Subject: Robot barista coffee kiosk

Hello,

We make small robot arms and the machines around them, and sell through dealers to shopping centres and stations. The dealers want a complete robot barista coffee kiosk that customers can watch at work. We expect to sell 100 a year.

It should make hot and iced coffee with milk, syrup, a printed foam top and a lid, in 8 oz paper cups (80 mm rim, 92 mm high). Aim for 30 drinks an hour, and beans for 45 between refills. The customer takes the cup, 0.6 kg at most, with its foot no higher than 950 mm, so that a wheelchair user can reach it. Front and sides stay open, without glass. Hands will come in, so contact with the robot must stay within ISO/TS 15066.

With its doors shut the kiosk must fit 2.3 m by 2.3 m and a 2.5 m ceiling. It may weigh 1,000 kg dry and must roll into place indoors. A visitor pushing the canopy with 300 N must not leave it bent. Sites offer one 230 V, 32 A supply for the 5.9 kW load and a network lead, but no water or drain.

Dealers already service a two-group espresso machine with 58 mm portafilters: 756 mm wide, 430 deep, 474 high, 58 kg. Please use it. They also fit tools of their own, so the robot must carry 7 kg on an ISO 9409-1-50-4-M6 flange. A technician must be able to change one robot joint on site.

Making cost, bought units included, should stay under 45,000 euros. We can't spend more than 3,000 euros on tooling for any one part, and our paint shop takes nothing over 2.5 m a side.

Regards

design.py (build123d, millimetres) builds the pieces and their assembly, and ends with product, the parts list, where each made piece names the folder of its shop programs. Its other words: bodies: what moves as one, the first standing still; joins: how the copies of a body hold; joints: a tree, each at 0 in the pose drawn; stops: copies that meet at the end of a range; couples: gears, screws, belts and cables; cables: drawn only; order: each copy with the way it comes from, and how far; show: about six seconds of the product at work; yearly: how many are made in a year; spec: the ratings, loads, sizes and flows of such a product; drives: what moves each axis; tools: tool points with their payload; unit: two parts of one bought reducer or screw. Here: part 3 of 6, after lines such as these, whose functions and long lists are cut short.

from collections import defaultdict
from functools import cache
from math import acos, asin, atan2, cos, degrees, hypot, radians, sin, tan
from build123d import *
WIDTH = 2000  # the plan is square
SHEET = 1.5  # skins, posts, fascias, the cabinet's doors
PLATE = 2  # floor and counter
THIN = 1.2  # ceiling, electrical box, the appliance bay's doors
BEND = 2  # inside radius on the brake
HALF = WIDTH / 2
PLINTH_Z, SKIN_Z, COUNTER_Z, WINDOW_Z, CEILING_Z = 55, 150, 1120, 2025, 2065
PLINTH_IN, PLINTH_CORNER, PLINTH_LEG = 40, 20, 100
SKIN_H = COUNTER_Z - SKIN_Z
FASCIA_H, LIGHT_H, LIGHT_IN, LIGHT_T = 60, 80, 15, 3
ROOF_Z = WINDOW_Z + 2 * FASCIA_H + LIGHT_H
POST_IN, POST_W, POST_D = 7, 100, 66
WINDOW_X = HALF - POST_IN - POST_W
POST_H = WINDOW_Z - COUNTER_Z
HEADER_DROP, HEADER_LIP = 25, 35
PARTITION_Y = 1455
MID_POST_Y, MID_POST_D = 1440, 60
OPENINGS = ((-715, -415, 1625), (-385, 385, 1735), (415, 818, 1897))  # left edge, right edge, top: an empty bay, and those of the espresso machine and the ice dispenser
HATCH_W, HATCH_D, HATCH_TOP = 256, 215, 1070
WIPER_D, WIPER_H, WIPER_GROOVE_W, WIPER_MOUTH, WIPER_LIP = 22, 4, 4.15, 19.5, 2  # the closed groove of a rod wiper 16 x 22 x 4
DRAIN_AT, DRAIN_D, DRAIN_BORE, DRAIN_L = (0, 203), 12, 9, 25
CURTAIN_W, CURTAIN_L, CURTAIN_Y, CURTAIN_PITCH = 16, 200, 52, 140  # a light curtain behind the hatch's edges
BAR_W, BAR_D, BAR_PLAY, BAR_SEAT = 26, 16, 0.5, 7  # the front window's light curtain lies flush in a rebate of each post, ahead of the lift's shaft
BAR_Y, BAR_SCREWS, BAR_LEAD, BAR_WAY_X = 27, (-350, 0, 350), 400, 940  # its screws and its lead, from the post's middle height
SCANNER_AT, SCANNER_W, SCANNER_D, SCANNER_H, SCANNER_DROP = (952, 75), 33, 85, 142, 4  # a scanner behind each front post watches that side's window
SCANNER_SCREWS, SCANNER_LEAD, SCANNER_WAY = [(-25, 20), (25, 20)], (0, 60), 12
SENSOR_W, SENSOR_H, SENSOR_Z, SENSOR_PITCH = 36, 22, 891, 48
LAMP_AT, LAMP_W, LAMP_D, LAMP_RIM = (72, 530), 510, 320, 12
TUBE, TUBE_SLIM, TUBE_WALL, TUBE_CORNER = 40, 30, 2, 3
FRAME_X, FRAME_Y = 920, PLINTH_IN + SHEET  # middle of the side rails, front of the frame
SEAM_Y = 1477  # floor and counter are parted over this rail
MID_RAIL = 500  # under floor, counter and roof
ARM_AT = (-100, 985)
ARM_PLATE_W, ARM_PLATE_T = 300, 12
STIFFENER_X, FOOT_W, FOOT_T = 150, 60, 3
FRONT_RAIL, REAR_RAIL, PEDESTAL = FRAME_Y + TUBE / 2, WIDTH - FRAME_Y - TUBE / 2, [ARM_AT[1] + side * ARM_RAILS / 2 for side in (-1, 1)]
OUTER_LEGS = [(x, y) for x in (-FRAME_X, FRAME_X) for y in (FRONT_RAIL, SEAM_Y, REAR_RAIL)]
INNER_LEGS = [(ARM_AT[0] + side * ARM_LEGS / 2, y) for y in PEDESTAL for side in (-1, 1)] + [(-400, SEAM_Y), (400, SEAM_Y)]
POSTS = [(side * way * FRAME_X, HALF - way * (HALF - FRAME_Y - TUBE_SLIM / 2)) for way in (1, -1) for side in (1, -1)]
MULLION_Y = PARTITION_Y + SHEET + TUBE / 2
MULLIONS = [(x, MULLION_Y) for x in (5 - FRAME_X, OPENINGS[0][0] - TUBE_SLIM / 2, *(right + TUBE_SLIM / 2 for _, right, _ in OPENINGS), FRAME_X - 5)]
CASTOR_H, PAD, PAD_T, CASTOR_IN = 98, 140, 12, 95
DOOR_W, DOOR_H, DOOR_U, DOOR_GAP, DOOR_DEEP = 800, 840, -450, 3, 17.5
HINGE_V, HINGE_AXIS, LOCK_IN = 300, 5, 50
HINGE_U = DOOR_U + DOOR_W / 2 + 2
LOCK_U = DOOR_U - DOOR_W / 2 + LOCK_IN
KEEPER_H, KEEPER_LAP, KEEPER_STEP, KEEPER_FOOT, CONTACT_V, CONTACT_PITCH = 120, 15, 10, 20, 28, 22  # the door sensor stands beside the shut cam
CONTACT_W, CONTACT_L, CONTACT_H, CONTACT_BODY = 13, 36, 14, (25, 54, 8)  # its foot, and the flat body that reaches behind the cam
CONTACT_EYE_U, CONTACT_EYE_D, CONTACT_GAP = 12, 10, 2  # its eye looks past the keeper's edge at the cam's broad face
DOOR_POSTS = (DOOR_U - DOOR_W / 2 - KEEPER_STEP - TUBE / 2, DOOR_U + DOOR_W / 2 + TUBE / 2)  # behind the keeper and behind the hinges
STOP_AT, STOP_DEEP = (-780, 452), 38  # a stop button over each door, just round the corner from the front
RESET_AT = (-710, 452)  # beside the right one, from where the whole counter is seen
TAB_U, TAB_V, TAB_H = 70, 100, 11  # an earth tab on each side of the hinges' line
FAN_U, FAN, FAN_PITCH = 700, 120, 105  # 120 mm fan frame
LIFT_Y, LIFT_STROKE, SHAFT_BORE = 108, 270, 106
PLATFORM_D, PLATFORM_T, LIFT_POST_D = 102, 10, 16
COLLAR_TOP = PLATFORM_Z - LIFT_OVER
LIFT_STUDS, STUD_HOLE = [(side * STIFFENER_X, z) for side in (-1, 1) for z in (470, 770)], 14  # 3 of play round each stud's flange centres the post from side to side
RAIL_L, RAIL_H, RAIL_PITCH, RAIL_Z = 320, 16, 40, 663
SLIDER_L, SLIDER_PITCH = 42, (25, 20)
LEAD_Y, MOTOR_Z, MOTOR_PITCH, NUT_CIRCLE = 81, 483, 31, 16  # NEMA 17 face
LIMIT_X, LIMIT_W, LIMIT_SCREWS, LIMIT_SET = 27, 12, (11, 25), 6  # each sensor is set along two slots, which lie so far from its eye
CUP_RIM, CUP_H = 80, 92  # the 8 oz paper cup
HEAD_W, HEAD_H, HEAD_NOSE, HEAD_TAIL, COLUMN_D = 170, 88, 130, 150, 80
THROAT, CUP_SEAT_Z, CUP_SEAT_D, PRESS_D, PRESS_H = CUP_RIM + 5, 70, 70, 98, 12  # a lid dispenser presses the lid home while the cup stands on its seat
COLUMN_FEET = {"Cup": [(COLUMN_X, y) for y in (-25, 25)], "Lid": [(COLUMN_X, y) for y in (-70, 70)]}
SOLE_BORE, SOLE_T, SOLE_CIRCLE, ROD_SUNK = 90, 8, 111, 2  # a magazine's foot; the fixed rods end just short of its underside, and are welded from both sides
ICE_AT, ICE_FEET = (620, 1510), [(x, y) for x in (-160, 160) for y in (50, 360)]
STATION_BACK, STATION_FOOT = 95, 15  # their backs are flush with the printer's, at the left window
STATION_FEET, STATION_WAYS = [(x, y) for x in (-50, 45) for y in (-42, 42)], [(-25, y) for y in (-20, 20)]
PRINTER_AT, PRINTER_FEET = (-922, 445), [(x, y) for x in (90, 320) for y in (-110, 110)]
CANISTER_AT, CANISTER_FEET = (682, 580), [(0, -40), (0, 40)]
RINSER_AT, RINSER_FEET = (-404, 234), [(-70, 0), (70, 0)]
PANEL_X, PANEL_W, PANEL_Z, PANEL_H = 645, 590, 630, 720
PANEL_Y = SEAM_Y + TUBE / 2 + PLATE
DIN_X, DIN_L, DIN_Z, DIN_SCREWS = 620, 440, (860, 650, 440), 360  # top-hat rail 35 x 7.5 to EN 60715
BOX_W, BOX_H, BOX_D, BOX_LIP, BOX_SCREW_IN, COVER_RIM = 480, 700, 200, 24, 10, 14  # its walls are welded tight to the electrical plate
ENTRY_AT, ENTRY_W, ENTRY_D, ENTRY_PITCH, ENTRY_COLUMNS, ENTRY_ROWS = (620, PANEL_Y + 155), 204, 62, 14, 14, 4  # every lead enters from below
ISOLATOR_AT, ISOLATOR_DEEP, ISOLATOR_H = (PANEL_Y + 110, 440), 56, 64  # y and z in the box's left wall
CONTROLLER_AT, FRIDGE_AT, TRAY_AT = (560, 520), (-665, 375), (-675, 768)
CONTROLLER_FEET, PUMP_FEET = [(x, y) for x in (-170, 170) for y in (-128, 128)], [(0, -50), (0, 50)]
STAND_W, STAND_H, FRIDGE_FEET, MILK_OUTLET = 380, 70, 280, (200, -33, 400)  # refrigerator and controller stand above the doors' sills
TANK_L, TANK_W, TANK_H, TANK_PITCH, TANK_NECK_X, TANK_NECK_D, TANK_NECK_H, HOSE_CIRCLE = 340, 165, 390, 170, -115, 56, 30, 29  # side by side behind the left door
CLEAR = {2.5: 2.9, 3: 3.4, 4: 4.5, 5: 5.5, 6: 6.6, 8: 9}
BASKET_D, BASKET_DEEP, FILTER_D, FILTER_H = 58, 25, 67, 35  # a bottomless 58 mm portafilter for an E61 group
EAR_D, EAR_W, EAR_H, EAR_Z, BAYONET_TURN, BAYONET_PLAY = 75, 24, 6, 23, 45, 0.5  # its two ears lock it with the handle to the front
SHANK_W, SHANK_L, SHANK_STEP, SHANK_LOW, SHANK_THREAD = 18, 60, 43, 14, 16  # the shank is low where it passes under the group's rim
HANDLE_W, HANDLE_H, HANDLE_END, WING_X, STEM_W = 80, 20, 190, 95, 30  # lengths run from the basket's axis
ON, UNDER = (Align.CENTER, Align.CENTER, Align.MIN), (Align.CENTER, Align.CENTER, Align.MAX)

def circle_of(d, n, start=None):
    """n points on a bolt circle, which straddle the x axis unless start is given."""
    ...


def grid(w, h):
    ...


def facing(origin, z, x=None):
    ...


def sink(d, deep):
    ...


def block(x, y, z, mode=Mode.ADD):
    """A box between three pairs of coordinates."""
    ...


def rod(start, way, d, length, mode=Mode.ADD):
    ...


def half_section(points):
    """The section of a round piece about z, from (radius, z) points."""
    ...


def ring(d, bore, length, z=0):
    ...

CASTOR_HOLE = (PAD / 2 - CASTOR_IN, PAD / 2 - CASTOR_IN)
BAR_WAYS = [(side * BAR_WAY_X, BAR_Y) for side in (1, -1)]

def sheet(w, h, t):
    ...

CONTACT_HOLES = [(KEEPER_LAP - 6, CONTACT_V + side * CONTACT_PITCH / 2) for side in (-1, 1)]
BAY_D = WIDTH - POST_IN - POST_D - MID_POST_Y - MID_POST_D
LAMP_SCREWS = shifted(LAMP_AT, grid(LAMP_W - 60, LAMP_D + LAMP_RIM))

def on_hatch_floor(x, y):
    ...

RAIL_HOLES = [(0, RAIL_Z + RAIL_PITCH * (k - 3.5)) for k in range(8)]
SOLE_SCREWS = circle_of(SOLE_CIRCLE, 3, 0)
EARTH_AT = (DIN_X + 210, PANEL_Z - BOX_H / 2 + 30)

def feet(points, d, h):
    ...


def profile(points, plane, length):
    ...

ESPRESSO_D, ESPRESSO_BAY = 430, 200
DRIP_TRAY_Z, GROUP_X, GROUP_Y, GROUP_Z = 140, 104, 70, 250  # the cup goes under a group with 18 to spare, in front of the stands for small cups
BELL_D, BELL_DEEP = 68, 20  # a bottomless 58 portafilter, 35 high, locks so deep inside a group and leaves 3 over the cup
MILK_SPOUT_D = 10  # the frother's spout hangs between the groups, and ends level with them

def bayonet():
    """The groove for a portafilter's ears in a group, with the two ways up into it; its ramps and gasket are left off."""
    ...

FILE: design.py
@cache
def make_espresso_steelwork():
    """Splash plate, cheek strips, drip tray, two group heads with their levers, cup stands, spouts for hot water and milk, steam wands and knobs."""
    stand = [(-70, 35), (-70, 30), (-42, 30), (-60, 0), (-50, 0), (-36, 22), (36, 22), (50, 0), (60, 0), (42, 30), (70, 30), (70, 35)]
    with BuildPart() as steel:
        block((-344, 344), (ESPRESSO_BAY - 2, ESPRESSO_BAY), (135, 358))
        block((-300, 300), (2, ESPRESSO_BAY), (125, DRIP_TRAY_Z))
        block((-300, 300), (2, 12), (72, 125))
        for z in (104, 122):
            block((-300, 300), (0, 2), (z, z + 8))
        with Locations((0, 64, DRIP_TRAY_Z)):
            with GridLocations(0, 16, 1, 6):
                Box(560, 7, 6, mode=Mode.SUBTRACT)
        rod((156, 35, 358), (0, 0, -1), 18, 16)
        with BuildLine() as spout:
            FilletPolyline((0, ESPRESSO_BAY - 1, 300), (0, GROUP_Y, 300), (0, GROUP_Y, GROUP_Z), radius=20)
        add(Solid.sweep(Face(Wire.make_circle(MILK_SPOUT_D / 2, Plane(spout.line @ 0, z_dir=spout.line % 0))), spout.wire()))
        rod((0, GROUP_Y, GROUP_Z), (0, 0, 1), MILK_SPOUT_D - 3, 25, Mode.SUBTRACT)
        for side in (-1, 1):
            x = side * GROUP_X
            block((side * 322, side * 344), (60, ESPRESSO_BAY), (135, 358))
            with Locations((x, GROUP_Y, 0)):
                add(Solid.revolve(half_section([(0, GROUP_Z + BELL_DEEP), (BELL_D / 2, GROUP_Z + BELL_DEEP), (BELL_D / 2, GROUP_Z), (40, GROUP_Z), (40, 268), (30, 278), (34, 305), (46, 325), (46, 358), (0, 358)]), 360, Axis.Z))
            with Locations(Location((x, GROUP_Y, 0), BAYONET_TURN)):  # the ears go in with the handle to the left
                add(bayonet(), mode=Mode.SUBTRACT)
            rod((x, GROUP_Y, 335), (0, 1, 0), 44, ESPRESSO_BAY - GROUP_Y - 1)
            rod((x, GROUP_Y, 295), (0, -1, 0), 22, 48)
            rod((x, GROUP_Y, 300), (1, 0, 0), 16, 52)
            rod((x + 46, GROUP_Y, 300), (0, -0.5, 1), 8, 40)
            add(profile([(x + u, DRIP_TRAY_Z + v) for u, v in stand], Plane.XZ.offset(-GROUP_Y - 45), -80))
            with BuildLine() as wand:
                FilletPolyline((side * 262, 60, 358), (side * 262, 60, 322), (side * 294, 45, 305), (side * 294, 30, 160), radius=14)
            add(Solid.sweep(Face(Wire.make_circle(5, Plane(wand.line @ 0, z_dir=wand.line % 0))), wand.wire()))
            rod((side * 267, 20, 417), (0, -1, 0), 54, 6)
            with BuildSketch(Plane((side * 267, 14, 417), z_dir=(0, -1, 0))):
                Circle(20)
                with PolarLocations(24, 5):
                    Circle(9, mode=Mode.SUBTRACT)
            extrude(amount=24)
    return steel.part


@cache
def make_espresso_keys():
    with BuildPart() as keys:
        for side in (-1, 1):
            for count, z in ((4, 441), (3, 414)):
                for k in range(count):
                    rod((side * (104 + 21 * k), 18, z), (0, -1, 0), 12, 2)
        block((-299, -283), (-2, 2), (76, 102))
    return keys.part


@cache
def make_espresso_boiler():
    """With the pipes to the group heads and from the pump."""
    with BuildPart() as boiler:
        rod((-230, 320, 300), (1, 0, 0), 180, 460)
        fillet(boiler.edges().filter_by(GeomType.CIRCLE), 25)
        rod((-205, 320, 300), (1, 0, 0), 176, 410, Mode.SUBTRACT)
        for x in (-104, 104):
            rod((x, ESPRESSO_BAY + 15, 335), (0, 1, 0), 12, 26)
            block((x - 10, x + 10), (280, 360), (70, 212))
        rod((-190, 320, 170), (0, 0, 1), 10, 42)
        rod((-190, 320, 170), (0, 0, 1), 7, 60, Mode.SUBTRACT)
    return boiler.part


@cache
def make_espresso_pump():
    with BuildPart() as pump:
        rod((-190, 220, 125), (0, 1, 0), 90, 140)
        rod((-190, 360, 125), (0, 1, 0), 60, 55)
        block((-225, -155), (230, 350), (70, 100))
    return pump.part


@cache
def make_portafilter():
    """With its basket, whose fine holes are drawn as a few; the shank points along x."""
    with BuildPart() as holder:
        rod((0, 0, EAR_Z), (0, 0, 1), EAR_D, EAR_H)
        block((-EAR_W / 2, EAR_W / 2), (-EAR_D, EAR_D), (0, FILTER_H), Mode.INTERSECT)
        Cylinder(FILTER_D / 2, FILTER_H, align=ON)
        for start, h in ((0, SHANK_LOW), (SHANK_STEP, HANDLE_H)):
            block((start, SHANK_L), (-SHANK_W / 2, SHANK_W / 2), (0, h))
        rod((0, 0, FILTER_H), (0, 0, -1), BASKET_D, BASKET_DEEP, Mode.SUBTRACT)
        Cylinder(BASKET_D / 2, FILTER_H - BASKET_DEEP - 1, align=ON, mode=Mode.SUBTRACT)
        with GridLocations(9, 9, 5, 5):
            Hole(0.5)
        rod((SHANK_L, 0, HANDLE_H / 2), (-1, 0, 0), 8, SHANK_THREAD, Mode.SUBTRACT)
    return holder.part


GRINDER_W, GRINDER_H, GRINDER_REST, GRINDER_PLAY = 140, 260, 45, 2  # the rest bears the tamper's force
HOPPER_H, HOPPER_FUNNEL, HOPPER_THROAT, HOPPER_WALL = 130, 40, 60, 2


@cache
def make_grinder_body():
    """Its origin lies under the basket, and its mouth faces along x; burrs and tamper lie between throat and outlet."""
    head, wide = GRINDER_REST + FILTER_H + GRINDER_PLAY, (-GRINDER_W / 2, GRINDER_W / 2)
    with BuildPart() as body:
        block((-STATION_BACK, STATION_BACK), wide, (STATION_FOOT, GRINDER_H))
        fillet(body.edges().filter_by(Axis.Z), 12)
        block((0, STATION_BACK), wide, (GRINDER_REST, head), Mode.SUBTRACT)
        for d, z in ((FILTER_D, GRINDER_REST), (EAR_D, GRINDER_REST + EAR_Z - GRINDER_PLAY)):
            rod((0, 0, z), (0, 0, 1), d + GRINDER_PLAY, head - z, Mode.SUBTRACT)
        rod((0, 0, head), (0, 0, 1), BASKET_D, BASKET_DEEP, Mode.SUBTRACT)
        rod((0, 0, GRINDER_H), (0, 0, -1), HOPPER_THROAT - 2 * HOPPER_WALL, HOPPER_FUNNEL, Mode.SUBTRACT)
        feet(STATION_FEET, 22, STATION_FOOT)
    return body.part


@cache
def make_grinder_hopper():
    with BuildPart() as hopper:
        for less, mode in ((0, Mode.ADD), (2 * HOPPER_WALL, Mode.SUBTRACT)):
            plan = 2 * STATION_BACK, GRINDER_W
            for z, (w, d) in ((0, (HOPPER_THROAT, HOPPER_THROAT)), (HOPPER_FUNNEL, plan), (HOPPER_H, plan)):
                with BuildSketch(Plane.XY.offset(GRINDER_H + z)):
                    RectangleRounded(w - less, d - less, 12 - less / 2)
            loft(ruled=True, mode=mode)
    return hopper.part


@cache
def make_grinder_lid():
    with BuildPart() as lid:
        with BuildSketch(Plane.XY.offset(GRINDER_H + HOPPER_H)):
            RectangleRounded(2 * STATION_BACK, GRINDER_W, 12)
        extrude(amount=HOPPER_WALL)
    return lid.part


KNOCK_BOX_W, KNOCK_BOX_NOSE, KNOCK_BOX_H, KNOCK_BOX_WALL = 120, 65, 255, 4
DRAWER_H, DRAWER_WALL, DRAWER_PLAY = 205, 1.5, 1


def drawer_block(less, z, mode=Mode.ADD):
    """The knock box's plan between two heights, drawn in by so much at its sides and nose."""
    block((-STATION_BACK, KNOCK_BOX_NOSE - less), (less - KNOCK_BOX_W / 2, KNOCK_BOX_W / 2 - less), z, mode)


@cache
def make_knock_box_body():
    """The basket is set upside down over the scraper, and the grounds fall past its bridge into the drawer."""
    floor = STATION_FOOT + KNOCK_BOX_WALL
    roof = floor + DRAWER_H + DRAWER_PLAY
    with BuildPart() as body:
        drawer_block(0, (STATION_FOOT, KNOCK_BOX_H))
        drawer_block(KNOCK_BOX_WALL, (floor, roof), Mode.SUBTRACT)
        rod((0, 0, roof), (0, 0, 1), BASKET_D + 3, KNOCK_BOX_H, Mode.SUBTRACT)
        block((-BASKET_D, 0), (-5, 5), (roof, roof + 12))
        rod((0, 0, roof), (0, 0, 1), 12, KNOCK_BOX_H + 10 - roof)
        block((1 - BASKET_D / 2, BASKET_D / 2 - 1), (-1.5, 1.5), (KNOCK_BOX_H + 2, KNOCK_BOX_H + BASKET_DEEP - 0.5))
        feet(STATION_FEET, 22, STATION_FOOT)
    return body.part


@cache
def make_knock_box_drawer():
    """Pulls out toward the left window."""
    floor = STATION_FOOT + KNOCK_BOX_WALL
    with BuildPart() as drawer:
        drawer_block(KNOCK_BOX_WALL + DRAWER_PLAY, (floor, floor + DRAWER_H))
        offset(amount=-DRAWER_WALL, openings=drawer.faces().sort_by(Axis.Z)[-1])
        block((-STATION_BACK - 10, -STATION_BACK), (-40, 40), (floor + DRAWER_H - 30, floor + DRAWER_H - 26))
    return drawer.part


ICE_W, ICE_D, ICE_H = 390, 420, 770
ICE_BAY = 110  # deep enough for a cup under the chute


@cache
def make_ice_dispenser_body():
    with BuildPart() as body:
        block((-ICE_W / 2, ICE_W / 2), (0, ICE_D), (20, ICE_H))
        block((-ICE_W / 2, ICE_W / 2), (0, ICE_BAY), (70, 396), Mode.SUBTRACT)
        block((-ICE_W / 2, ICE_W / 2), (0, 15), (708, ICE_H), Mode.SUBTRACT)
        block((-ICE_W / 2, ICE_W / 2), (0, 2), (412, 415), Mode.SUBTRACT)
        add(profile([(-35, 396), (-28, 335), (28, 335), (35, 396)], Plane.XZ.offset(-4), -54))
        rod((0, 30, 335), (0, 0, -1), 34, 20)
        rod((0, ICE_BAY, 285), (0, -1, 0), 18, 8)
        feet(ICE_FEET, 36, 20)
    return body.part


@cache
def make_ice_dispenser_trim():
    with BuildPart() as trim:
        block((-ICE_W / 2 + 5, ICE_W / 2 - 5), (-2, 0), (600, 698))
        block((-ICE_W / 2, ICE_W / 2), (ICE_BAY - 2, ICE_BAY), (70, 396))
        rod((0, ICE_BAY, 285), (0, -1, 0), 18, 8, Mode.SUBTRACT)
        block((-157, -120), (-4, 0), (436, 470))
    return trim.part


PRINTER_W = 280
PRINTER_SIDE = [(0, 15), (340, 15), (254, 267), (371, 267), (327, 399), (0, 399)]


@cache
def make_printer_body():
    """Its origin lies under the middle of its back, and it faces along x."""
    with BuildPart() as body:
        add(profile(PRINTER_SIDE, Plane.XZ.offset(-PRINTER_W / 2), PRINTER_W))
        fillet(body.edges().group_by(Axis.Z)[-1].filter_by(Axis.X), 6)
        block((130, 345), (6 - PRINTER_W / 2, PRINTER_W / 2 - 6), (28, 267), Mode.SUBTRACT)
        rod((235, 0, 28), (0, 0, 1), 95, 6)
        feet(PRINTER_FEET, 26, 15)
    return body.part


@cache
def make_printer_screen():
    (x0, z0), (x1, z1) = PRINTER_SIDE[3:5]
    with BuildPart() as screen:
        with BuildSketch(Plane(((x0 + x1) / 2, 0, (z0 + z1) / 2), x_dir=(0, 1, 0), z_dir=(z1 - z0, 0, x0 - x1))):
            with Locations((0, 4)):
                RectangleRounded(PRINTER_W - 44, 116, 6)
        extrude(amount=2)
    return screen.part


@cache
def make_dispenser(kind, top):
    """A separator head on its column; the stack stands on the z axis, and the nose points along x."""
    with BuildPart() as unit:
        for z, h, less in ((top - HEAD_H, HEAD_H, 4), (top - 22, 22, 0)):
            with BuildSketch(Plane.XY.offset(z)) as plan:
                with Locations(((HEAD_NOSE - HEAD_TAIL) / 2, 0)):
                    Rectangle(HEAD_NOSE + HEAD_TAIL - 2 * less, HEAD_W - 2 * less)
                fillet(plan.vertices().group_by(Axis.X)[-1], 65 - less)
            extrude(amount=h)
        block((-HEAD_TAIL + 4, COLUMN_D - HEAD_TAIL), (4 - HEAD_W / 2, HEAD_W / 2 - 4), (0, top - HEAD_H))
        if kind == "Cup":
            rod((HEAD_NOSE - 34, 0, top), (0, 0, 1), 64, 40)
        else:
            block((-HEAD_TAIL + 4, 0), (-CUP_SEAT_D / 2, CUP_SEAT_D / 2), (CUP_SEAT_Z - 10, CUP_SEAT_Z))
            rod((0, 0, CUP_SEAT_Z), (0, 0, -1), CUP_SEAT_D, 10)
            rod((0, 0, top - HEAD_H), (0, 0, -1), PRESS_D, PRESS_H)
            for side in (-1, 1):
                rod((35 - HEAD_TAIL, side * (HEAD_W / 2 - 15), top), (0, 0, 1), 8, 2.5)
        with Locations((0, 0, top)):
            sink(THROAT, HEAD_H + PRESS_H)
            Cone(THROAT / 2, SOLE_BORE / 2, 20, align=UNDER, mode=Mode.SUBTRACT)
            with Locations(*SOLE_SCREWS):
                sink(4, 10)
        with Locations(*[facing(at, (0, 0, -1)) for at in COLUMN_FEET[kind]]):
            sink(6, 12)
    return unit.part


SPOUT_X, SPOUT_Z, CANISTER_INLET = -215, CUP_H + 33, (90, -20, 60)


@cache
def make_canister():
    with BuildPart() as unit:
        block((-62, 90), (-62, 62), (0, 75))
        fillet(unit.edges().filter_by(Axis.Z), 10)
        rod((0, 0, 75), (0, 0, 1), 126, 246)
        block((-70, -40), (-45, 45), (75, 146))
        rod((-70, 0, 112), (-1, 0, 0), 72, 62)
        rod((-132, 0, 112), (-1, 0, 0), 46, 34)
        block((-62, 90), (-62, -60), (52, 55), Mode.SUBTRACT)
        rod((-52, -45, 112), (0, -1, 0), 14, 10)
        with BuildLine() as spout:
            FilletPolyline((-150, 0, 112), (-150, 0, SPOUT_Z + 35), (SPOUT_X, 0, SPOUT_Z + 35), (SPOUT_X, 0, SPOUT_Z), radius=20)
        add(Solid.sweep(Face(Wire.make_circle(5, Plane(spout.line @ 0, z_dir=spout.line % 0))), spout.wire()))
        with Locations(*[facing(at, (0, 0, -1)) for at in CANISTER_FEET]):
            sink(6, 12)
    return unit.part


@cache
def make_canister_lid():
    with BuildPart() as lid:
        rod((0, 0, 321), (0, 0, 1), 130, 12)
        chamfer(lid.edges().group_by(Axis.Z)[-1], 2)
    return lid.part


@cache
def make_jug_rinser():
    with BuildPart() as tray:
        with BuildSketch():
            RectangleRounded(184, 134, 18)
        extrude(amount=42, taper=8)
        block((-60, 76), (-50, 50), (30, 42), Mode.SUBTRACT)
        rod((-68, 0, 42), (0, 0, 1), 18, 8)
        rod((-68, 0, 42), (0, 0, 1), 5, 32)
        with Locations((35, 0, 30)):
            Cone(36, 12, 28, align=ON)
        with Locations(*[facing(at, (0, 0, -1)) for at in RINSER_FEET]):
            sink(6, 12)
    return tray.part


@cache
def make_paper_cup():
    with BuildPart() as cup:
        revolve(half_section([(0, 0), (27, 0), (CUP_RIM / 2 - 2, CUP_H - 3), (CUP_RIM / 2, CUP_H - 2), (CUP_RIM / 2, CUP_H), (CUP_RIM / 2 - 2.6, CUP_H), (26.6, 4), (0, 4)]), Axis.Z)
    return cup.part


@cache
def make_ceiling_lamp_frame():
    with BuildPart() as frame:
        Box(LAMP_W + 2 * LAMP_RIM, LAMP_D + 2 * LAMP_RIM, 6, align=UNDER)
        block((-LAMP_W / 2, LAMP_W / 2), (-LAMP_D / 2, LAMP_D / 2), (-6, -3), Mode.SUBTRACT)
        block((-LAMP_W / 2 - 4, LAMP_W / 2 + 4), (-LAMP_D / 2 - 3, LAMP_D / 2 + 3), (-5, -2), Mode.SUBTRACT)
        with Locations(*[(x - LAMP_AT[0], y - LAMP_AT[1]) for x, y in LAMP_SCREWS]):
            sink(4, 6)
    return frame.part


@cache
def make_ceiling_lamp_face():
    return sheet(LAMP_W + 8, LAMP_D + 6, 3)


@cache
def make_led_strip(length):
    return sheet(length, 10, 3)


# ---------------------------------------------------------------- bought parts: cabinet hardware, lift and electrics
@cache
def make_castor():
    """A levelling castor with its foot screwed down; the stem stands on z = 0."""
    with BuildPart() as castor:
        Cylinder(6, PAD_T, align=ON)
        Cylinder(38, 22, align=UNDER)
        block((-62, 0), (-22, 22), (-84, -20))
        block((-62, -18), (-15, 15), (-84, -28), Mode.SUBTRACT)
        rod((-44, -22, -66), (0, 1, 0), 10, 44)
        rod((-44, -14, -66), (0, 1, 0), 60, 28)
        rod((12, 0, -20), (0, 0, -1), 44, 50)
        rod((12, 0, -20), (0, 0, -1), 20, CASTOR_H - 20)
        rod((12, 0, -CASTOR_H), (0, 0, 1), 58, 12)
    return castor.part


def hinge_leaf(way, spans):
    with BuildPart() as leaf:
        block((way * 6, way * 30), (-40, 40), (0, 2.5))
        for low, high in spans:
            block((0, way * 7), (low, high), (0.2, 2.5))
            rod((0, low, HINGE_AXIS), (0, 1, 0), 9.6, high - low)
        rod((0, -40, HINGE_AXIS), (0, 1, 0), 5.1, 80, Mode.SUBTRACT)
    return leaf.part


@cache
def make_hinge_fixed_leaf():
    return hinge_leaf(1, ((-40, -20), (20, 40)))


@cache
def make_hinge_door_leaf():
    return hinge_leaf(-1, ((-19.9, 19.9),))


@cache
def make_hinge_pin():
    """Its lower end is peened over when the door is hung."""
    with BuildPart() as pin:
        Cylinder(4.5, 3, align=ON)
        Cylinder(2.5, 80, align=UNDER)
        rod((0, 0, -80), (0, 0, -1), 7.5, 1.5)
    return pin.part


LOCK_D = 19  # barrel's thread
LOCK_FLAT = 16  # barrel across its two flats
LOCK_L = 20  # barrel length under the head
LOCK_HEAD = 23  # head diameter
LOCK_HEADH = 2.5  # head height
LOCK_PLUG = 13  # plug diameter
LOCK_PLAY = 0.2  # between the barrel's end and the cam
LOCK_AF = 22  # nut across flats
LOCK_NUT = 3  # nut thickness
LOCK_DOOR = 2  # door thickness that the nut is drawn for
LOCK_CAM = 45  # cam length from the plug's axis
LOCK_CAMW = 16  # cam width
LOCK_CAMT = 2  # cam thickness
LOCK_OFFSET = 0  # cam's tip stands back from its root by; turned over, it stands forward
LOCK_SCREW = 8  # cam screw's head, across flats
LOCK_KEYW = 7.5  # key blade width
LOCK_KEYL = 16  # key blade length in the plug


@cache
def make_lock_barrel():
    with BuildPart() as barrel:
        Cylinder(LOCK_D / 2, LOCK_L, align=(Align.CENTER, Align.CENTER, Align.MAX))
        Box(LOCK_D, LOCK_FLAT, 2 * LOCK_L, mode=Mode.INTERSECT)
        Cylinder(LOCK_HEAD / 2, LOCK_HEADH, align=(Align.CENTER, Align.CENTER, Align.MIN))
        chamfer(barrel.edges().group_by(Axis.Z)[-1], 0.4 * LOCK_HEADH)
        Cylinder(LOCK_PLUG / 2 + 0.05, 3 * LOCK_L, mode=Mode.SUBTRACT)
    return barrel.part


@cache
def make_lock_plug():
    root = -LOCK_L - LOCK_PLAY  # the cam's near side
    with BuildPart() as plug:
        with Locations((0, 0, LOCK_HEADH)):
            Cylinder(LOCK_PLUG / 2, LOCK_HEADH + LOCK_L + LOCK_PLAY, align=(Align.CENTER, Align.CENTER, Align.MAX))
            Box(2.3, LOCK_KEYW + 0.3, 2 * LOCK_KEYL + 1, mode=Mode.SUBTRACT)  # keyway
        with BuildSketch(Plane.XY.offset(root - LOCK_CAMT)):
            Circle(LOCK_CAMW / 2)
            Rectangle(LOCK_CAMW / 2 + 4, LOCK_CAMW, align=(Align.MIN, Align.CENTER))
        extrude(amount=LOCK_CAMT)
        with Locations((LOCK_CAMW / 2 + 2, 0, root)):  # the step of an offset cam
            Box(LOCK_CAMT, LOCK_CAMW, LOCK_OFFSET + LOCK_CAMT, align=(Align.MIN, Align.CENTER, Align.MAX))
        with Locations((LOCK_CAMW / 2 + 2, 0, root - LOCK_OFFSET)):
            Box(LOCK_CAM - LOCK_CAMW / 2 - 2, LOCK_CAMW, LOCK_CAMT, align=(Align.MIN, Align.CENTER, Align.MAX))
        fillet(plug.edges().filter_by(Axis.Z).group_by(Axis.X)[-1], 3)
        with BuildSketch(Plane.XY.offset(root - 5.5)):
            RegularPolygon(LOCK_SCREW / 2, 6, major_radius=False)
        extrude(amount=5.5 - LOCK_CAMT)  # the cam's screw
    return plug.part


@cache
def make_lock_nut():
    with BuildPart() as nut:
        with BuildSketch(Plane.XY.offset(-LOCK_DOOR - LOCK_NUT)):
            RegularPolygon(LOCK_AF / 2, 6, major_radius=False)
            Circle(LOCK_D / 2 + 0.05, mode=Mode.SUBTRACT)
        extrude(amount=LOCK_NUT)
    return nut.part


@cache
def make_door_contact():
    cam_deep = LOCK_L + LOCK_PLAY + LOCK_CAMT - DOOR_DEEP - PLATE  # the cam's back, behind the keeper
    with BuildPart() as switch:
        Box(CONTACT_W, CONTACT_L, CONTACT_H, align=UNDER)
        with Locations((-CONTACT_W / 2, CONTACT_L / 2, -CONTACT_H)):
            Box(*CONTACT_BODY, align=(Align.MIN, Align.MAX, Align.MIN))
        rod((CONTACT_EYE_U, -CONTACT_V, -CONTACT_H), UP, CONTACT_EYE_D, CONTACT_H - cam_deep - CONTACT_GAP)
        with Locations((0, -CONTACT_PITCH / 2), (0, CONTACT_PITCH / 2)):
            sink(3, 8)
    return switch.part

@cache
def make_earth_tab():
    with BuildPart() as tab:
        block((-6, 6), (-0.4, 22), (0, 0.8))
        block((-3.15, 3.15), (-0.4, 0.4), (0, TAB_H))
    return tab.part


@cache
def make_fan():
    with BuildPart() as fan:
        with BuildSketch():
            RectangleRounded(FAN, FAN, 6)
            Circle(58, mode=Mode.SUBTRACT)
            with Locations(*grid(FAN_PITCH, FAN_PITCH)):
                Circle(2, mode=Mode.SUBTRACT)
        extrude(amount=-25)
        rod((0, 0, -2), (0, 0, -1), 42, 23)
        for angle in (0, 90):
            with Locations(Location((0, 0, -23.5), angle)):
                Box(118, 5, 3)
        with Locations((0, 0, -12)):
            with PolarLocations(37, 7):
                Box(36, 22, 1.5, rotation=(35, 0, 0))
    return fan.part


@cache
def make_lift_rail():
    with BuildPart() as rail:
        block((-7.5, 7.5), (0, 10), (-RAIL_L / 2, RAIL_L / 2))
        for side in (-1, 1):
            block((side * 6.3, side * 8), (5.5, 7.5), (-RAIL_L / 2, RAIL_L / 2), Mode.SUBTRACT)
        for x, z in RAIL_HOLES:
            rod((x, 0, z - RAIL_Z), (0, 1, 0), 3.5, 10, Mode.SUBTRACT)
            rod((x, 5.5, z - RAIL_Z), (0, 1, 0), 6, 10, Mode.SUBTRACT)
    return rail.part


@cache
def make_lift_slider():
    ends = (-SLIDER_L / 2, SLIDER_L / 2)
    with BuildPart() as slider:
        block((-16, 16), (4, RAIL_H), ends)
        block((-7.6, 7.6), (0, 10.1), ends, Mode.SUBTRACT)
        for side in (-1, 1):
            block((side * 6.4, side * 8), (5.6, 7.4), ends)
        for x, z in grid(*SLIDER_PITCH):
            rod((x, RAIL_H, z), (0, -1, 0), 3, 5, Mode.SUBTRACT)
    return slider.part


@cache
def make_lift_motor():
    with BuildPart() as motor:
        Box(42.3, 42.3, 48, align=UNDER)
        chamfer(motor.edges().filter_by(Axis.Z), 4.5)
        Cylinder(11, 2, align=ON)
        with Locations((0, 0, 2)):
            sink(8.2, 30)
        with Locations(*grid(MOTOR_PITCH, MOTOR_PITCH)):
            sink(3, 4.5)
    return motor.part


@cache
def make_lift_screw():
    with BuildPart() as screw:
        rod((0, 0, -27.9), (0, 0, 1), 8, 327.9)
    return screw.part


@cache
def make_lift_nut():
    with BuildPart() as nut:
        add(ring(10.2, 8.1, 15, -5))
        add(ring(22, 8.1, 3.5, -3.5))
        with Locations(*circle_of(NUT_CIRCLE, 4)):
            sink(3.5, 3.5)
    return nut.part


@cache
def make_limit_sensor():
    """Its eye looks along -x at z = 0, and its body lies below."""
    half = LIMIT_W / 2
    with BuildPart() as sensor:
        block((-half, half), (-half, half), (-LIMIT_SCREWS[1] - 8, 4))
        rod((-half, 0, 0), (-1, 0, 0), 6, 3)
        with BuildSketch(Plane.XZ):
            with Locations(*[(0, -far) for far in LIMIT_SCREWS]):
                SlotCenterToCenter(LIMIT_SET, CLEAR[3], rotation=90)
        extrude(amount=half, both=True, mode=Mode.SUBTRACT)
    return sensor.part


@cache
def make_post_wiper():
    """Its body lies in the groove, and its lip stands up through the collar's mouth."""
    r, outer, top = LIFT_POST_D / 2, WIPER_D / 2 + 0.1, WIPER_H + WIPER_LIP
    with BuildPart() as wiper:
        revolve(half_section([(r + 0.5, 0), (outer, 0), (outer, WIPER_H), (WIPER_MOUTH / 2, WIPER_H), (r + 0.6, top), (r, top), (r, top - 1), (r + 0.5, WIPER_H - 1)]), Axis.Z)
    return wiper.part


@cache
def make_cup_sensor():
    with BuildPart() as sensor:
        block((-30, 30), (SHEET, 24), (-15, 15))
        block((0.3 - SENSOR_W / 2, SENSOR_W / 2 - 0.3), (0, SHEET), (0.3 - SENSOR_H / 2, SENSOR_H / 2 - 0.3))
        rod((4, 0, 0), (0, 1, 0), 12, 1, Mode.SUBTRACT)
        for side in (-1, 1):
            rod((side * SENSOR_PITCH / 2, SHEET, 0), (0, 1, 0), 3, 8, Mode.SUBTRACT)
    return sensor.part


@cache
def make_light_curtain(side):
    """x = 0 lies on that side of the hatch, and z = 0 is the hatch's middle."""
    heights = (-CURTAIN_L / 2, CURTAIN_L / 2)
    with BuildPart() as bar:
        block((0, -side * CURTAIN_W), (3, 23), heights)
        block((0, -side * 8), (3, CURTAIN_Y + 8), heights)
        for way in (-1, 1):
            rod((0, CURTAIN_Y, way * CURTAIN_PITCH / 2), (-side, 0, 0), 3, 6, Mode.SUBTRACT)
    return bar.part


@cache
def make_window_curtain():
    """Drawn in the right front post; its beams reach to both its ends."""
    front = POST_IN + SHEET + BAR_PLAY
    with BuildPart() as bar:
        block((WINDOW_X, WINDOW_X + BAR_D), (front, front + BAR_W), (1, POST_H - 1))
        fillet(bar.edges().filter_by(Axis.Z).group_by(Axis.X)[-1], BEND)
        with Locations(*[facing((WINDOW_X, BAR_Y, POST_H / 2 + z), (-1, 0, 0)) for z in BAR_SCREWS]):
            sink(4, BAR_D)
            sink(7.5, BAR_D - BAR_SEAT)
    return bar.part


@cache
def make_window_scanner():
    """Hangs by two lugs under z = 0, and sweeps the quarter between -z and y."""
    (x, y), half = SCANNER_SCREWS[1], SCANNER_W / 2
    with BuildPart() as scanner:
        block((-half, half), (0, SCANNER_D), (-SCANNER_DROP - SCANNER_H, -SCANNER_DROP))
        fillet(scanner.edges().filter_by(Axis.X).group_by(Axis.Z)[0].sort_by(Axis.Y)[-1], 45)
        block((-half, half), (y - 8, y + 8), (-SCANNER_DROP, 0))
        block((-x - 6, x + 6), (y - 8, y + 8), (-PLATE, 0))
        with Locations(*SCANNER_SCREWS):
            sink(4, PLATE)
    return scanner.part


@cache
def make_din_rail():
    with BuildPart() as rail:
        add(profile([(0, -13.5), (0, 13.5), (6.5, 13.5), (6.5, 17.5), (7.5, 17.5), (7.5, 12.5), (1, 12.5), (1, -12.5), (7.5, -12.5), (7.5, -17.5), (6.5, -17.5), (6.5, -13.5)], Plane.YZ.offset(-DIN_L / 2), DIN_L))
        for side in (-1, 1):
            rod((side * DIN_SCREWS / 2, 0, 0), (0, 1, 0), CLEAR[5], 1, Mode.SUBTRACT)
    return rail.part


@cache
def make_rail_device(w, h, d):
    """Clips on the top-hat rail, with a row of screw terminals above and below."""
    with BuildPart() as device:
        block((-w / 2, w / 2), (2, d - 18), (-h / 2, h / 2))
        block((-w / 2, w / 2), (2, d), (-22.5, 22.5))
        block((-w / 2, w / 2), (0, 7.5), (-17, 17), Mode.SUBTRACT)
        block((-w / 2, w / 2), (6.4, 7.5), (-17.5, 17.5), Mode.SUBTRACT)
        for side in (-1, 1):
            block((3 - w / 2, w / 2 - 3), (d - 22, d), (side * (h / 2 - 5), side * (h / 2 - 13)), Mode.SUBTRACT)
    return device.part


CONTROLLER = (410, 235, 307)


@cache
def make_controller():
    w, d, h = CONTROLLER
    with BuildPart() as case:
        Box(w, d, h, align=ON)
        fillet(case.edges().filter_by(Axis.Y).group_by(Axis.Z)[-1], 12)
        for x, y in CONTROLLER_FEET:
            block((x - 20, x + 20), (0, 1.09 * y), (0, 2))
            rod((x, y, 0), (0, 0, 1), 5.5, 2, Mode.SUBTRACT)
        with Locations((w / 2, 0, h / 2)):
            with GridLocations(0, 18, 1, 9):
                Box(4, 8, h / 2, mode=Mode.SUBTRACT)
    return case.part


@cache
def make_refrigerator():
    with BuildPart() as fridge:
        block((-200, 200), (-200, 200), (0, 510))
        fillet(fridge.edges().filter_by(Axis.Z), 12)
        block((-158, -154), (-200, 200), (0, 510), Mode.SUBTRACT)
        block((-158, -154), (-190, 190), (10, 500))
        with Locations(*grid(FRIDGE_FEET, FRIDGE_FEET)):
            Cylinder(10, 10, align=UNDER)
        rod(MILK_OUTLET, (-1, 0, 0), 12, 12, Mode.SUBTRACT)
        block((-212, -200), (150, 170), (250, 450))
    return fridge.part


@cache
def make_rinse_valve():
    """Screwed into the refrigerator's milk outlet."""
    with BuildPart() as valve:
        block((0, 40), (-15, 15), (-15, 15))
        rod((20, 0, 15), (0, 0, 1), 28, 40)
        rod((0, 0, 0), (-1, 0, 0), 12, 10)
    return valve.part


@cache
def make_tank():
    """A jerrycan with its handle."""
    with BuildPart() as tank:
        Box(TANK_L, TANK_W, TANK_H, align=ON)
        fillet(tank.edges(), 15)
        with BuildPart(mode=Mode.SUBTRACT) as room:
            block((2 - TANK_L / 2, TANK_L / 2 - 2), (2 - TANK_W / 2, TANK_W / 2 - 2), (2, TANK_H - 2))
            fillet(room.edges(), 13)
        block((-65, 85), (-14, 14), (TANK_H, TANK_H + 55))
        block((-45, 65), (-14, 14), (TANK_H, TANK_H + 35), Mode.SUBTRACT)
        rod((TANK_NECK_X, 0, TANK_H), (0, 0, 1), TANK_NECK_D, TANK_NECK_H)
        rod((TANK_NECK_X, 0, TANK_H - 2), (0, 0, 1), TANK_NECK_D - 6, TANK_NECK_H + 2, Mode.SUBTRACT)
    return tank.part


TANK_CAP_T, TANK_THREAD = 4, 16


@cache
def make_tank_cap(holes, stem):
    """Holds a hose in each of those holes, and a float switch on a stem."""
    with BuildPart() as part:
        rod((0, 0, TANK_CAP_T), (0, 0, -1), TANK_NECK_D + 8, TANK_CAP_T + TANK_THREAD)
        sink(TANK_NECK_D, TANK_THREAD)
        Cylinder(3, stem, align=UNDER)
        rod((0, 0, -stem), (0, 0, 1), 18, 25)
        for d, at in zip(holes, circle_of(HOSE_CIRCLE, 4)):
            with Locations(at):
                Hole(d / 2)
    return part.part


@cache
def make_leak_sensor():
    return sheet(20, 30, 12)


@cache
def make_pump():
    with BuildPart() as pump:
        block((-35, 35), (-60, 60), (0, 2))
        block((-30, 30), (-25, 25), (0, 20))
        rod((-60, 0, 45), (1, 0, 0), 60, 95)
        block((35, 80), (-35, 35), (10, 80))
        with Locations(*PUMP_FEET):
            Hole(2.75)
    return pump.part


@cache
def make_stop_button():
    with BuildPart() as button:
        revolve(half_section([(0, -14), (11, -14), (11, 0), (15, 0), (15, 10), (10, 12), (10, 18), (20, 20), (20, 28), (14, 33), (0, 34)]), Axis.Z)
    return button.part


@cache
def make_reset_button():
    with BuildPart() as button:
        revolve(half_section([(0, -14), (11, -14), (11, 0), (14.5, 0), (14.5, 9), (12, 11), (12, 10), (0, 10)]), Axis.Z)
    return button.part


@cache
def make_stop_contacts():
    with BuildPart() as contacts:
        Box(30, 40, STOP_DEEP, align=UNDER)
        sink(22, 13)
    return contacts.part


@cache
def make_isolator_handle():
    with BuildPart() as handle:
        Box(64, 64, 8, align=ON)
        Cylinder(26, 18, align=ON)
        Box(54, 12, 34, align=ON)
        Cylinder(11, 14, align=UNDER)
    return handle.part


@cache
def make_isolator_switch():
    with BuildPart() as switch:
        Box(ISOLATOR_H, 54, ISOLATOR_DEEP, align=UNDER)
        sink(22, 13)
    return switch.part


def entry_hole(k):
    row, column = divmod(k, ENTRY_COLUMNS)
    return ENTRY_PITCH * (column - (ENTRY_COLUMNS - 1) / 2), ENTRY_PITCH * (row - (ENTRY_ROWS - 1) / 2)


@cache
def make_cable_entry():
    """Snaps into the box's floor, whose underside is z = 0; each lead pierces a membrane of its own."""
    with BuildPart() as plate:
        for z, h, lap in ((-2, 2, 1.5), (0, THIN, 0), (THIN, 3, 10)):
            with BuildSketch(Plane.XY.offset(z)):
                RectangleRounded(ENTRY_W + lap, ENTRY_D + lap, 4)
            extrude(amount=h)
        for k, d in enumerate(loom):
            with Locations(entry_hole(k)):
                Hole(d / 2 + 0.1)
    return plate.part


@cache
def make_gland(m, bore):
    r = m / 2
    with BuildPart() as gland:
        revolve(half_section([(bore / 2, -10), (r, -10), (r, 0), (r + 4, 0), (r + 4, 6), (r + 1.5, 6), (r + 1.5, 9), (r + 3.5, 9), (r + 3.5, 24), (r - 0.5, 30), (bore / 2, 30)]), Axis.Z)
    return gland.part


@cache
def make_gland_nut(m, across):
    with BuildPart() as nut:
        with BuildSketch():
            RegularPolygon(across / 2, 6, major_radius=False)
            Circle(m / 2, mode=Mode.SUBTRACT)
        extrude(amount=-5)
    return nut.part


@cache
def make_grommet(hole, t=PLATE, wall=2.5, rim=2):
    """For a plate whose underside is z = 0."""
    r = hole / 2
    with BuildPart() as grommet:
        revolve(half_section([(r - wall, -2), (r, -2), (r + 1, 0), (r, 0), (r, t), (r + 2.5, t), (r + 2.5, t + rim), (r - wall, t + rim)]), Axis.Z)
    return grommet.part


@cache
def make_lead_seal(d, slant=0):
    """A closed grommet for a 20 hole, drawn as a lead of that diameter has pierced and stretched it."""
    with BuildPart() as seal:
        add(make_grommet(20, wall=10))
        Cylinder(d / 2, 20, rotation=(0, -slant, 0), mode=Mode.SUBTRACT)
    return seal.part


# ---------------------------------------------------------------- where each copy stands, what holds it, and when it is put in
places, bodies, joins, steps, gates, built = defaultdict(list), defaultdict(list), [], [], [], {}
bodies["booth"] = []
UP, DOWN, FRONT, BACK, LEFT, RIGHT = (0, 0, 1), (0, 0, -1), (0, -1, 0), (0, 1, 0), (-1, 0, 0), (1, 0, 0)


def copy(piece, at, body="booth"):
    places[piece].append(at if isinstance(at, Location) else Location(at))
    bodies[body].append(f"{piece}-{len(places[piece])}")
    return bodies[body][-1]


def copies(piece, where, body="booth"):
    return [copy(piece, at, body) for at in where]


def listed(names):
    return [names] if isinstance(names, str) else list(names)


def join(how, names, others):
    joins.extend([a, b, how] for a in listed(names) for b in listed(others))


def put(names, way=None, travel=0, into=steps, **more):
    into.append({"put": listed(names), **({"from": [round(v, 5) for v in way], "travel": travel} if way else {}), **more})


def moves(at, *ways):
    """Moves given in that frame."""
    return [[round(v, 3) for v in (at * Location(way)).position - at.position] for way in ways]


def spot(at, point=(0, 0, 0)):
    return [round(v, 3) for v in (at * Location(point)).position]


def heading(at, way=UP):
    return [round(v, 5) for v in (at * Location(way)).position - at.position]


def turned(k):
    """The booth turned by k quarters about its middle."""
    return Location((0, HALF, 0), 90 * k) * Location((0, -HALF, 0))


def corners(z, h):
    """The four corners, for a piece of height h drawn at the right front one; two stand upside down."""
    flip = Location((0, 0, h), (0, 180, 0))
    return [Location((0, 0, z)) * turned(k) * side for k in (0, 2) for side in (Location(), flip)]


def cap_screws(m, length, where, body="booth"):
    return copies(f"Cap screw M{m}x{length}", where, body)


def from_below(points, z):
    return [facing((x, y, z), DOWN) for x, y in points]


def ladder(z, rails):
    """Two side rails and the cross rails at those y, with their top at z."""
    sides = copies("Side rail", [facing((x, FRAME_Y, z - TUBE / 2), BACK, RIGHT) for x in (-FRAME_X, FRAME_X)])
    cross = copies("Cross rail", [facing((TUBE / 2 - FRAME_X, y, z - TUBE / 2), RIGHT, BACK) for y in rails])
    join("weld", sides, cross)
    return sides, cross


BOX_FLOOR_Z, BOX_LEFT = PANEL_Z - BOX_H / 2, DIN_X - BOX_W / 2
EARTH_STUD = facing((EARTH_AT[0], PANEL_Y, EARTH_AT[1]), BACK, LEFT)


def lay_box(panel):
    """The electrical box, welded aside. The earth stud is masked when the frame is coated."""
    ends = copy("Box floor", facing((DIN_X, PANEL_Y, BOX_FLOOR_Z), DOWN, LEFT)), copy("Box roof", (DIN_X, PANEL_Y, BOX_FLOOR_Z + BOX_H))
    sides = copy("Box switch side", facing((BOX_LEFT, PANEL_Y, PANEL_Z), LEFT, UP)), copy("Box side", facing((BOX_LEFT + BOX_W, PANEL_Y, PANEL_Z), RIGHT, DOWN))
    stud, aside = copy("Weld stud", EARTH_STUD), [{"put": [panel]}]
    join("weld", panel, [stud, *ends, *sides])
    join("weld", ends, sides)
    for names in (stud, ends, sides):
        put(names, BACK, 220, aside)
    steps.append({"group": "electrical box", "steps": aside})
    put("@electrical box", UP, 900)
    built["box"] = [*ends, *sides]


def lay_frame():
    low_sides, low = ladder(SKIN_Z, [FRONT_RAIL, MID_RAIL, *PEDESTAL, SEAM_Y, REAR_RAIL])
    put(low_sides)
    put(low, UP, 60)
    edge = FRAME_X + TUBE / 2 - PAD / 2
    spots = [Location((x, y, CASTOR_H), turn) for x, y, turn in ((-edge, FRAME_Y + PAD / 2, 180), (edge, FRAME_Y + PAD / 2, 270), (edge, WIDTH - FRAME_Y - PAD / 2, 0), (-edge, WIDTH - FRAME_Y - PAD / 2, 90))]
    pads = copies("Castor pad", spots)
    for pad, side, rail in zip(pads, (0, 1, 1, 0), (0, 0, -1, -1)):
        join("weld", pad, [low_sides[side], low[rail]])
    put(pads, DOWN, 30)
    built["castors"] = copies("Castor", [at * Location(CASTOR_HOLE, 45) for at in spots])
    floors = copy("Front floor", (0, 0, SKIN_Z)), copy("Rear floor", (0, 0, SKIN_Z))
    for floor in floors:
        join("weld", floor, low_sides)
        put(floor, UP, 30)

    outer, inner = (copies("Leg", [(x, y, SKIN_Z) for x, y in points]) for points in (OUTER_LEGS, INNER_LEGS))
    soles, stiffeners = (copies(piece, [(side * STIFFENER_X, FRAME_Y - TUBE / 2, SKIN_Z + PLATE + z) for side in (-1, 1)]) for piece, z in (("Stiffener foot", 0), ("Skin stiffener", FOOT_T)))
    for sole, stiffener in zip(soles, stiffeners):
        join("weld", sole, [floors[0], stiffener])
    put(soles, UP, 30)
    put(outer + inner + stiffeners, UP, 30)
    top = COUNTER_Z - PLATE
    sides, cross = ladder(top, [*PEDESTAL, SEAM_Y, REAR_RAIL, MID_RAIL])
    short = copies("Front rail", [facing((side * (STIFFENER_X - TUBE / 2), FRONT_RAIL, top - TUBE / 2), (side, 0, 0), BACK) for side in (-1, 1)])
    for k in (0, 1):
        join("weld", sides[k], [*outer[3 * k:3 * k + 3], short[k]])
        join("weld", low_sides[k], outer[3 * k:3 * k + 3])
        join("weld", short[k], stiffeners[k])
    for k in range(3):
        join("weld", [low[k + 2], cross[k]], inner[2 * k:2 * k + 2])
    arm_plate = copy("Arm plate", (*ARM_AT, top - ARM_PLATE_T))
    studs = copies("Weld stud", [facing((x, FRAME_Y, z), BACK) for x, z in LIFT_STUDS])
    stands = copies("Appliance stand", [facing((*at, SKIN_Z + PLATE + STAND_H), DOWN, RIGHT) for at in (FRIDGE_AT, CONTROLLER_AT)])
    panel = copy("Electrical plate", facing((0, PANEL_Y, 0), FRONT, RIGHT))
    join("weld", arm_plate, cross[:2])
    for k, stiffener in enumerate(stiffeners):
        join("weld", studs[2 * k:2 * k + 2], stiffener)
    join("weld", stands, floors[0])
    join("weld", panel, [outer[4], inner[5]])
    put(studs, BACK, 20)
    put(stands, UP, 30)
    lay_box(panel)
    put(sides, UP, 60)
    put(cross + short, UP, 60)
    put(arm_plate, UP, 30)
    counter, shelf = copy("Counter", (0, 0, top)), copy("Rear shelf", (0, 0, top))
    for plate in (counter, shelf):
        join("weld", plate, [*sides, cross[2]])
        put(plate, UP, 30)
    join("weld", counter, [*cross[:2], cross[4], *short])

    box, lid, shaft = copy("Hatch box", (0, 0, 0)), copy("Hatch top", (0, 0, HATCH_TOP)), copy("Lift shaft", (0, LIFT_Y, HATCH_TOP + SHEET))
    cheeks = copies("Hatch side", [facing((x, 0, 0), RIGHT, BACK) for x in (-HATCH_W / 2 - SHEET, HATCH_W / 2)])
    join("weld", [box, lid], cheeks)
    join("weld", lid, [box, shaft])
    join("weld", shaft, counter)
    collar, stub = copy("Post collar", (0, LIFT_Y, COLLAR_TOP)), copy("Drain stub", on_hatch_floor(*DRAIN_AT) * Location((0, 0, -SHEET - DRAIN_L)))
    join("weld", [collar, stub], box)
    aside = [{"put": [box]}]
    for name, way in ((collar, UP), (stub, DOWN), (lid, UP), (shaft, UP), (cheeks[0], LEFT), (cheeks[1], RIGHT)):
        put(name, way, 20, aside)
    steps.append({"group": "hatch", "steps": aside})
    put("@hatch", FRONT, 300)
    built.update(floors=floors, counter=counter, shelf=shelf, stiffeners=stiffeners, stands=stands, hatch=lid, recess=[box, lid, *cheeks], sides=sides, seam=cross[2])


def lay_canopy():
    counter, shelf, foot = built["counter"], built["shelf"], COUNTER_Z - PLATE
    posts = copies("Upright", [(x, y, foot) for x, y in POSTS])
    mullions = copies("Upright", [Location((x, y, foot), 90) for x, y in MULLIONS])
    join("weld", built["sides"][0], [posts[1], posts[2], mullions[0]])
    join("weld", built["sides"][1], [posts[0], posts[3], mullions[5]])
    join("weld", built["seam"], mullions[1:5])
    put(posts + mullions, UP, 30)
    lintels = [copy(f"{name} lintel", facing((left, MULLION_Y, top + TUBE_SLIM / 2), RIGHT, BACK)) for name, (left, right, top) in zip(("Left", "Middle", "Right"), OPENINGS)]
    for k, lintel in enumerate(lintels):
        join("weld", lintel, mullions[k + 1:k + 3])
    put(lintels, UP, 650)
    partition = copy("Partition", facing((0, PARTITION_Y + SHEET, COUNTER_Z), FRONT, RIGHT))
    join("weld", partition, mullions[1:5])
    put(partition, UP, 1100)
    post_corners = corners(COUNTER_Z, POST_H)
    covers, liners = copies("Post cover", post_corners), copies("Front post liner", post_corners[:2]) + copies("Post liner", post_corners[2:])
    middles = [copy(f"{name} mid post", (side * (WINDOW_X + POST_W / 2), MID_POST_Y, COUNTER_Z)) for name, side in (("Left", -1), ("Right", 1))]
    bays = copies("Bay panel", [facing((side * (HALF - POST_IN - SHEET), MID_POST_Y + MID_POST_D + BAY_D / 2, COUNTER_Z + POST_H / 2), (side, 0, 0), BACK) for side in (-1, 1)])
    headers = copy("Left header", (0, 0, 0)), copy("Right header", (0, 0, 0))
    for k in range(4):
        join("weld", liners[k], [posts[k], covers[k]])
    for k in (0, 1):
        join("weld", middles[k], [counter, bays[k], headers[k]])
        join("weld", bays[k], shelf)
        join("weld", headers[k], liners[1 - k])
    for names in (liners + middles, covers, bays, headers):
        put(names, UP, 1100)
    sides, cross = ladder(ROOF_Z, [FRONT_RAIL, HALF, SEAM_Y, REAR_RAIL, MID_RAIL])
    join("weld", sides[0], [posts[1], posts[2], mullions[0]])
    join("weld", sides[1], [posts[0], posts[3], mullions[5]])
    join("weld", cross[2], mullions[1:5])
    put(sides, UP, 60)
    put(cross, UP, 60)

    for z in (WINDOW_Z, ROOF_Z - FASCIA_H):
        ring_places = [Location((0, 0, z)) * turned(k) for k in range(4)]
        straight, curved = copies("Fascia", ring_places), copies("Fascia corner", ring_places)
        for k, at in enumerate(ring_places):
            put(straight[k], heading(at, FRONT), 60)
        for k, at in enumerate(ring_places):
            ledges = copies("Fascia ledge", [at, at * Location((0, 0, FASCIA_H - SHEET))])
            join("weld", curved[k], [straight[k], straight[(k + 1) % 4], *ledges])
            steps.append({"group": curved[k], "steps": [{"put": [curved[k]]}, {"put": ledges, "from": heading(at, (-0.7071, 0.7071, 0)), "travel": 60}]})
            put("@" + curved[k], heading(at, (0.7071, -0.7071, 0)), 80)
        join("weld", straight[0], posts[:2])
        join("weld", straight[2], posts[2:])
        built.setdefault("fascias", straight)
    for k, roof in enumerate(copies("Roof", [Location((0, 0, ROOF_Z)) * turned(k) for k in (0, 2)])):
        join("weld", roof, [straight[2 * k], cross[1]])
        put(roof, UP, 30)
    built["rear liners"] = liners[2:]


SIDES = {"left": facing((-HALF, HALF, SKIN_Z + SKIN_H / 2), LEFT, BACK), "right": facing((HALF, HALF, SKIN_Z + SKIN_H / 2), RIGHT, BACK), "rear": facing((0, WIDTH, SKIN_Z + SKIN_H / 2), BACK, LEFT)}


def lay_door_posts(at, floor, top):
    """They take the loads of lock and hinges into floor and counter."""
    ground = [facing((*spot(at, (u, 0, -SHEET - TUBE / 2))[:2], SKIN_Z + PLATE), UP, heading(at, RIGHT)) for u in DOOR_POSTS]
    soles, posts = copies("Stiffener foot", ground), copies("Skin stiffener", [p * Location((0, 0, FOOT_T)) for p in ground])
    keeper = copy("Door keeper", latch_place(at))
    for sole, post in zip(soles, posts):
        join("weld", sole, [floor, post])
    join("weld", top, posts)
    join("weld", keeper, posts[0])
    for names in (soles, posts, keeper):
        put(names, heading(at), 60)
    return posts


def lay_skins():
    floors, tops = built["floors"], (built["counter"], built["shelf"])
    for k, plinth in enumerate(copies("Plinth front", [Location((0, 0, PLINTH_Z)) * turned(k) for k in (0, 2)])):
        join("weld", plinth, floors[k])
        put(plinth, DOWN, 100)
    strips = copies("Plinth side", [facing((side * (HALF - PLINTH_IN - SHEET), HALF, (PLINTH_Z + SKIN_Z) / 2), (side, 0, 0), BACK) for side in (-1, 1)])
    join("weld", strips, floors[0])
    put(strips, DOWN, 100)
    posts = {name: lay_door_posts(at, floors[name == "rear"], tops[name == "rear"]) for name, at in SIDES.items()}
    skin = copy("Front skin", (0, 0, SKIN_Z))
    join("weld", skin, [floors[0], tops[0], *built["stiffeners"], *built["recess"]])
    put(skin, FRONT, 120)
    rear = copies("Rear corner", [Location((0, 0, SKIN_Z)) * turned(k) for k in (1, 2)])
    join("weld", rear, [floors[1], tops[1]])
    put(rear, BACK, 120)
    for name, edges in (("left", [skin, rear[1], *floors, *tops]), ("right", [skin, rear[0], *floors, *tops]), ("rear", [*rear, floors[1], tops[1]])):
        at, aside = SIDES[name], []
        panel = copy("Right side panel" if name == "right" else "Side panel", at * facing((0, 0, -SHEET), DOWN, RIGHT) if name == "left" else at)  # the left one is turned over
        leaves, tab = copies("Hinge fixed leaf", hinge_places(at)), copy("Earth tab", tab_place(at, 1))
        join("weld", [tab, *leaves, *posts[name], *edges], panel)
        put(panel, into=aside)
        put(tab, heading(at, DOWN), 30, aside)
        put(leaves, heading(at), 20, aside)
        steps.append({"group": f"{name} side", "steps": aside})
        put(f"@{name} side", heading(at), 40)


def hinge_places(side, u=HINGE_U):
    return [side * Location((u, v, 0)) for v in (-HINGE_V, HINGE_V)]


def tab_place(side, way):
    return side * facing((HINGE_U + way * TAB_U, way * TAB_V, -SHEET), DOWN, RIGHT)


BUTTONS = [("Stop", at * Location((STOP_AT[0], STOP_AT[1] * heading(at, BACK)[2], 0))) for at in SIDES.values()] + [("Reset", SIDES["right"] * Location(RESET_AT))]


def latch_place(side):
    return side * Location((DOOR_U - DOOR_W / 2, 0, 0))


def contact_place(latch):
    return latch * Location((KEEPER_LAP - 6, CONTACT_V, -DOOR_DEEP - PLATE))


def contact_screws(latch, body="booth"):
    return copies("Countersunk screw M3x8", [latch * Location((x, y, -DOOR_DEEP)) for x, y in CONTACT_HOLES], body)


def scanner_place(side):
    return Location((side * SCANNER_AT[0], SCANNER_AT[1], WINDOW_Z - HEADER_DROP))


def lay_fittings():
    put(built["castors"], DOWN, 30)
    for at in SIDES.values():
        latch, fan = latch_place(at), at * Location((FAN_U, 0, -SHEET))
        put(copy("Door contact", contact_place(latch)), path=moves(at, (0, 0, -5), (100, 0, 0), (0, 0, 100)))
        put(contact_screws(latch), heading(at), 40)
        put(copy("Fan", fan), path=moves(at, (0, 0, -30), (-450, 0, 0), (0, 0, -20), (DOOR_U - FAN_U + 450, 0, 0), (0, 0, 150)))
        put(cap_screws(4, 12, [fan * Location((x, y, SHEET)) for x, y in grid(FAN_PITCH, FAN_PITCH)]), heading(at), 30)
    for name, at in BUTTONS:
        put(copy(f"{name} contacts", at * Location((0, 0, -SHEET))), path=[[0, 0, -150], *moves(at, (0, 0, 100))])
        put(copy(f"{name} button", at), heading(at), 30)
    for side, name, post, way in zip((1, -1), ("receiver", "sender"), corners(COUNTER_Z, POST_H), BAR_WAYS):
        scanner, by_front, by_side = scanner_place(side), [[-side * 40, 0, 0], [0, -100, 0]], [[0, 0, -170], [side * 150, 0, 0]]
        put(copy("Small grommet", facing((*way, COUNTER_Z), DOWN)), path=[[0, 0, -150], [-side * 200, 0, 0], [0, 400, 0], [side * 400, 0, 0]])
        put(copy(f"Window curtain {name}", post), path=by_front)
        put(copies("Tapping screw 3.5x13", [post * facing((WINDOW_X + BAR_D - BAR_SEAT, BAR_Y, POST_H / 2 + z), LEFT) for z in BAR_SCREWS]), path=by_front)
        put(copy("Header grommet", scanner * facing((*SCANNER_LEAD, SHEET), DOWN)), path=by_side)
        put(copy("Window scanner", scanner), path=by_side)
        put(copies("Tapping screw 3.5x9.5", [scanner * at for at in from_below(SCANNER_SCREWS, -PLATE)]), path=by_side)


def lay_hinge_pins(hinges):
    for hinge in hinges:
        pin = copy("Hinge pin", Vector(spot(hinge, (0, 0, HINGE_AXIS))) + Vector(0, 0, 40))
        join("stake", pin, pin.replace("pin", "fixed leaf"))
        put(pin, path=[[0, 0, 85], *moves(hinge, (0, 0, 40))])


def lay_doors():
    for name, at in SIDES.items():
        body, lock, aside = f"{name} door", at * Location((LOCK_U, 0, 0), 180), []
        door, leaves = copy("Door", at * facing((DOOR_U, 0, 0), DOWN, RIGHT), body), copies("Hinge door leaf", hinge_places(at), body)
        tab = copy("Earth tab", tab_place(at, -1), body)
        join("weld", door, [tab, *leaves])
        put(door, into=aside)
        put(tab, heading(at, DOWN), 30, aside)
        put(leaves, heading(at), 20, aside)
        put(copy("Lock barrel", lock, body), heading(at), 40, aside)
        put(copy("Lock nut", lock * Location((0, 0, LOCK_DOOR - SHEET)), body), heading(at, DOWN), 40, aside)
        put(copy("Lock plug", lock, f"{name} lock"), heading(at, DOWN), 40, aside)
        steps.append({"group": body, "steps": aside})
        hook = {"at": spot(at, (DOOR_U - DOOR_W / 2 + DOOR_GAP, 0, -DOOR_DEEP)), "axis": heading(at, BACK), "angle": -2.2}  # the cam is hooked behind the keeper first
        put("@" + body, turn=hook, path=moves(at, (12, 0, 0.1), (0, 0, 80)))
        lay_hinge_pins(hinge_places(at))
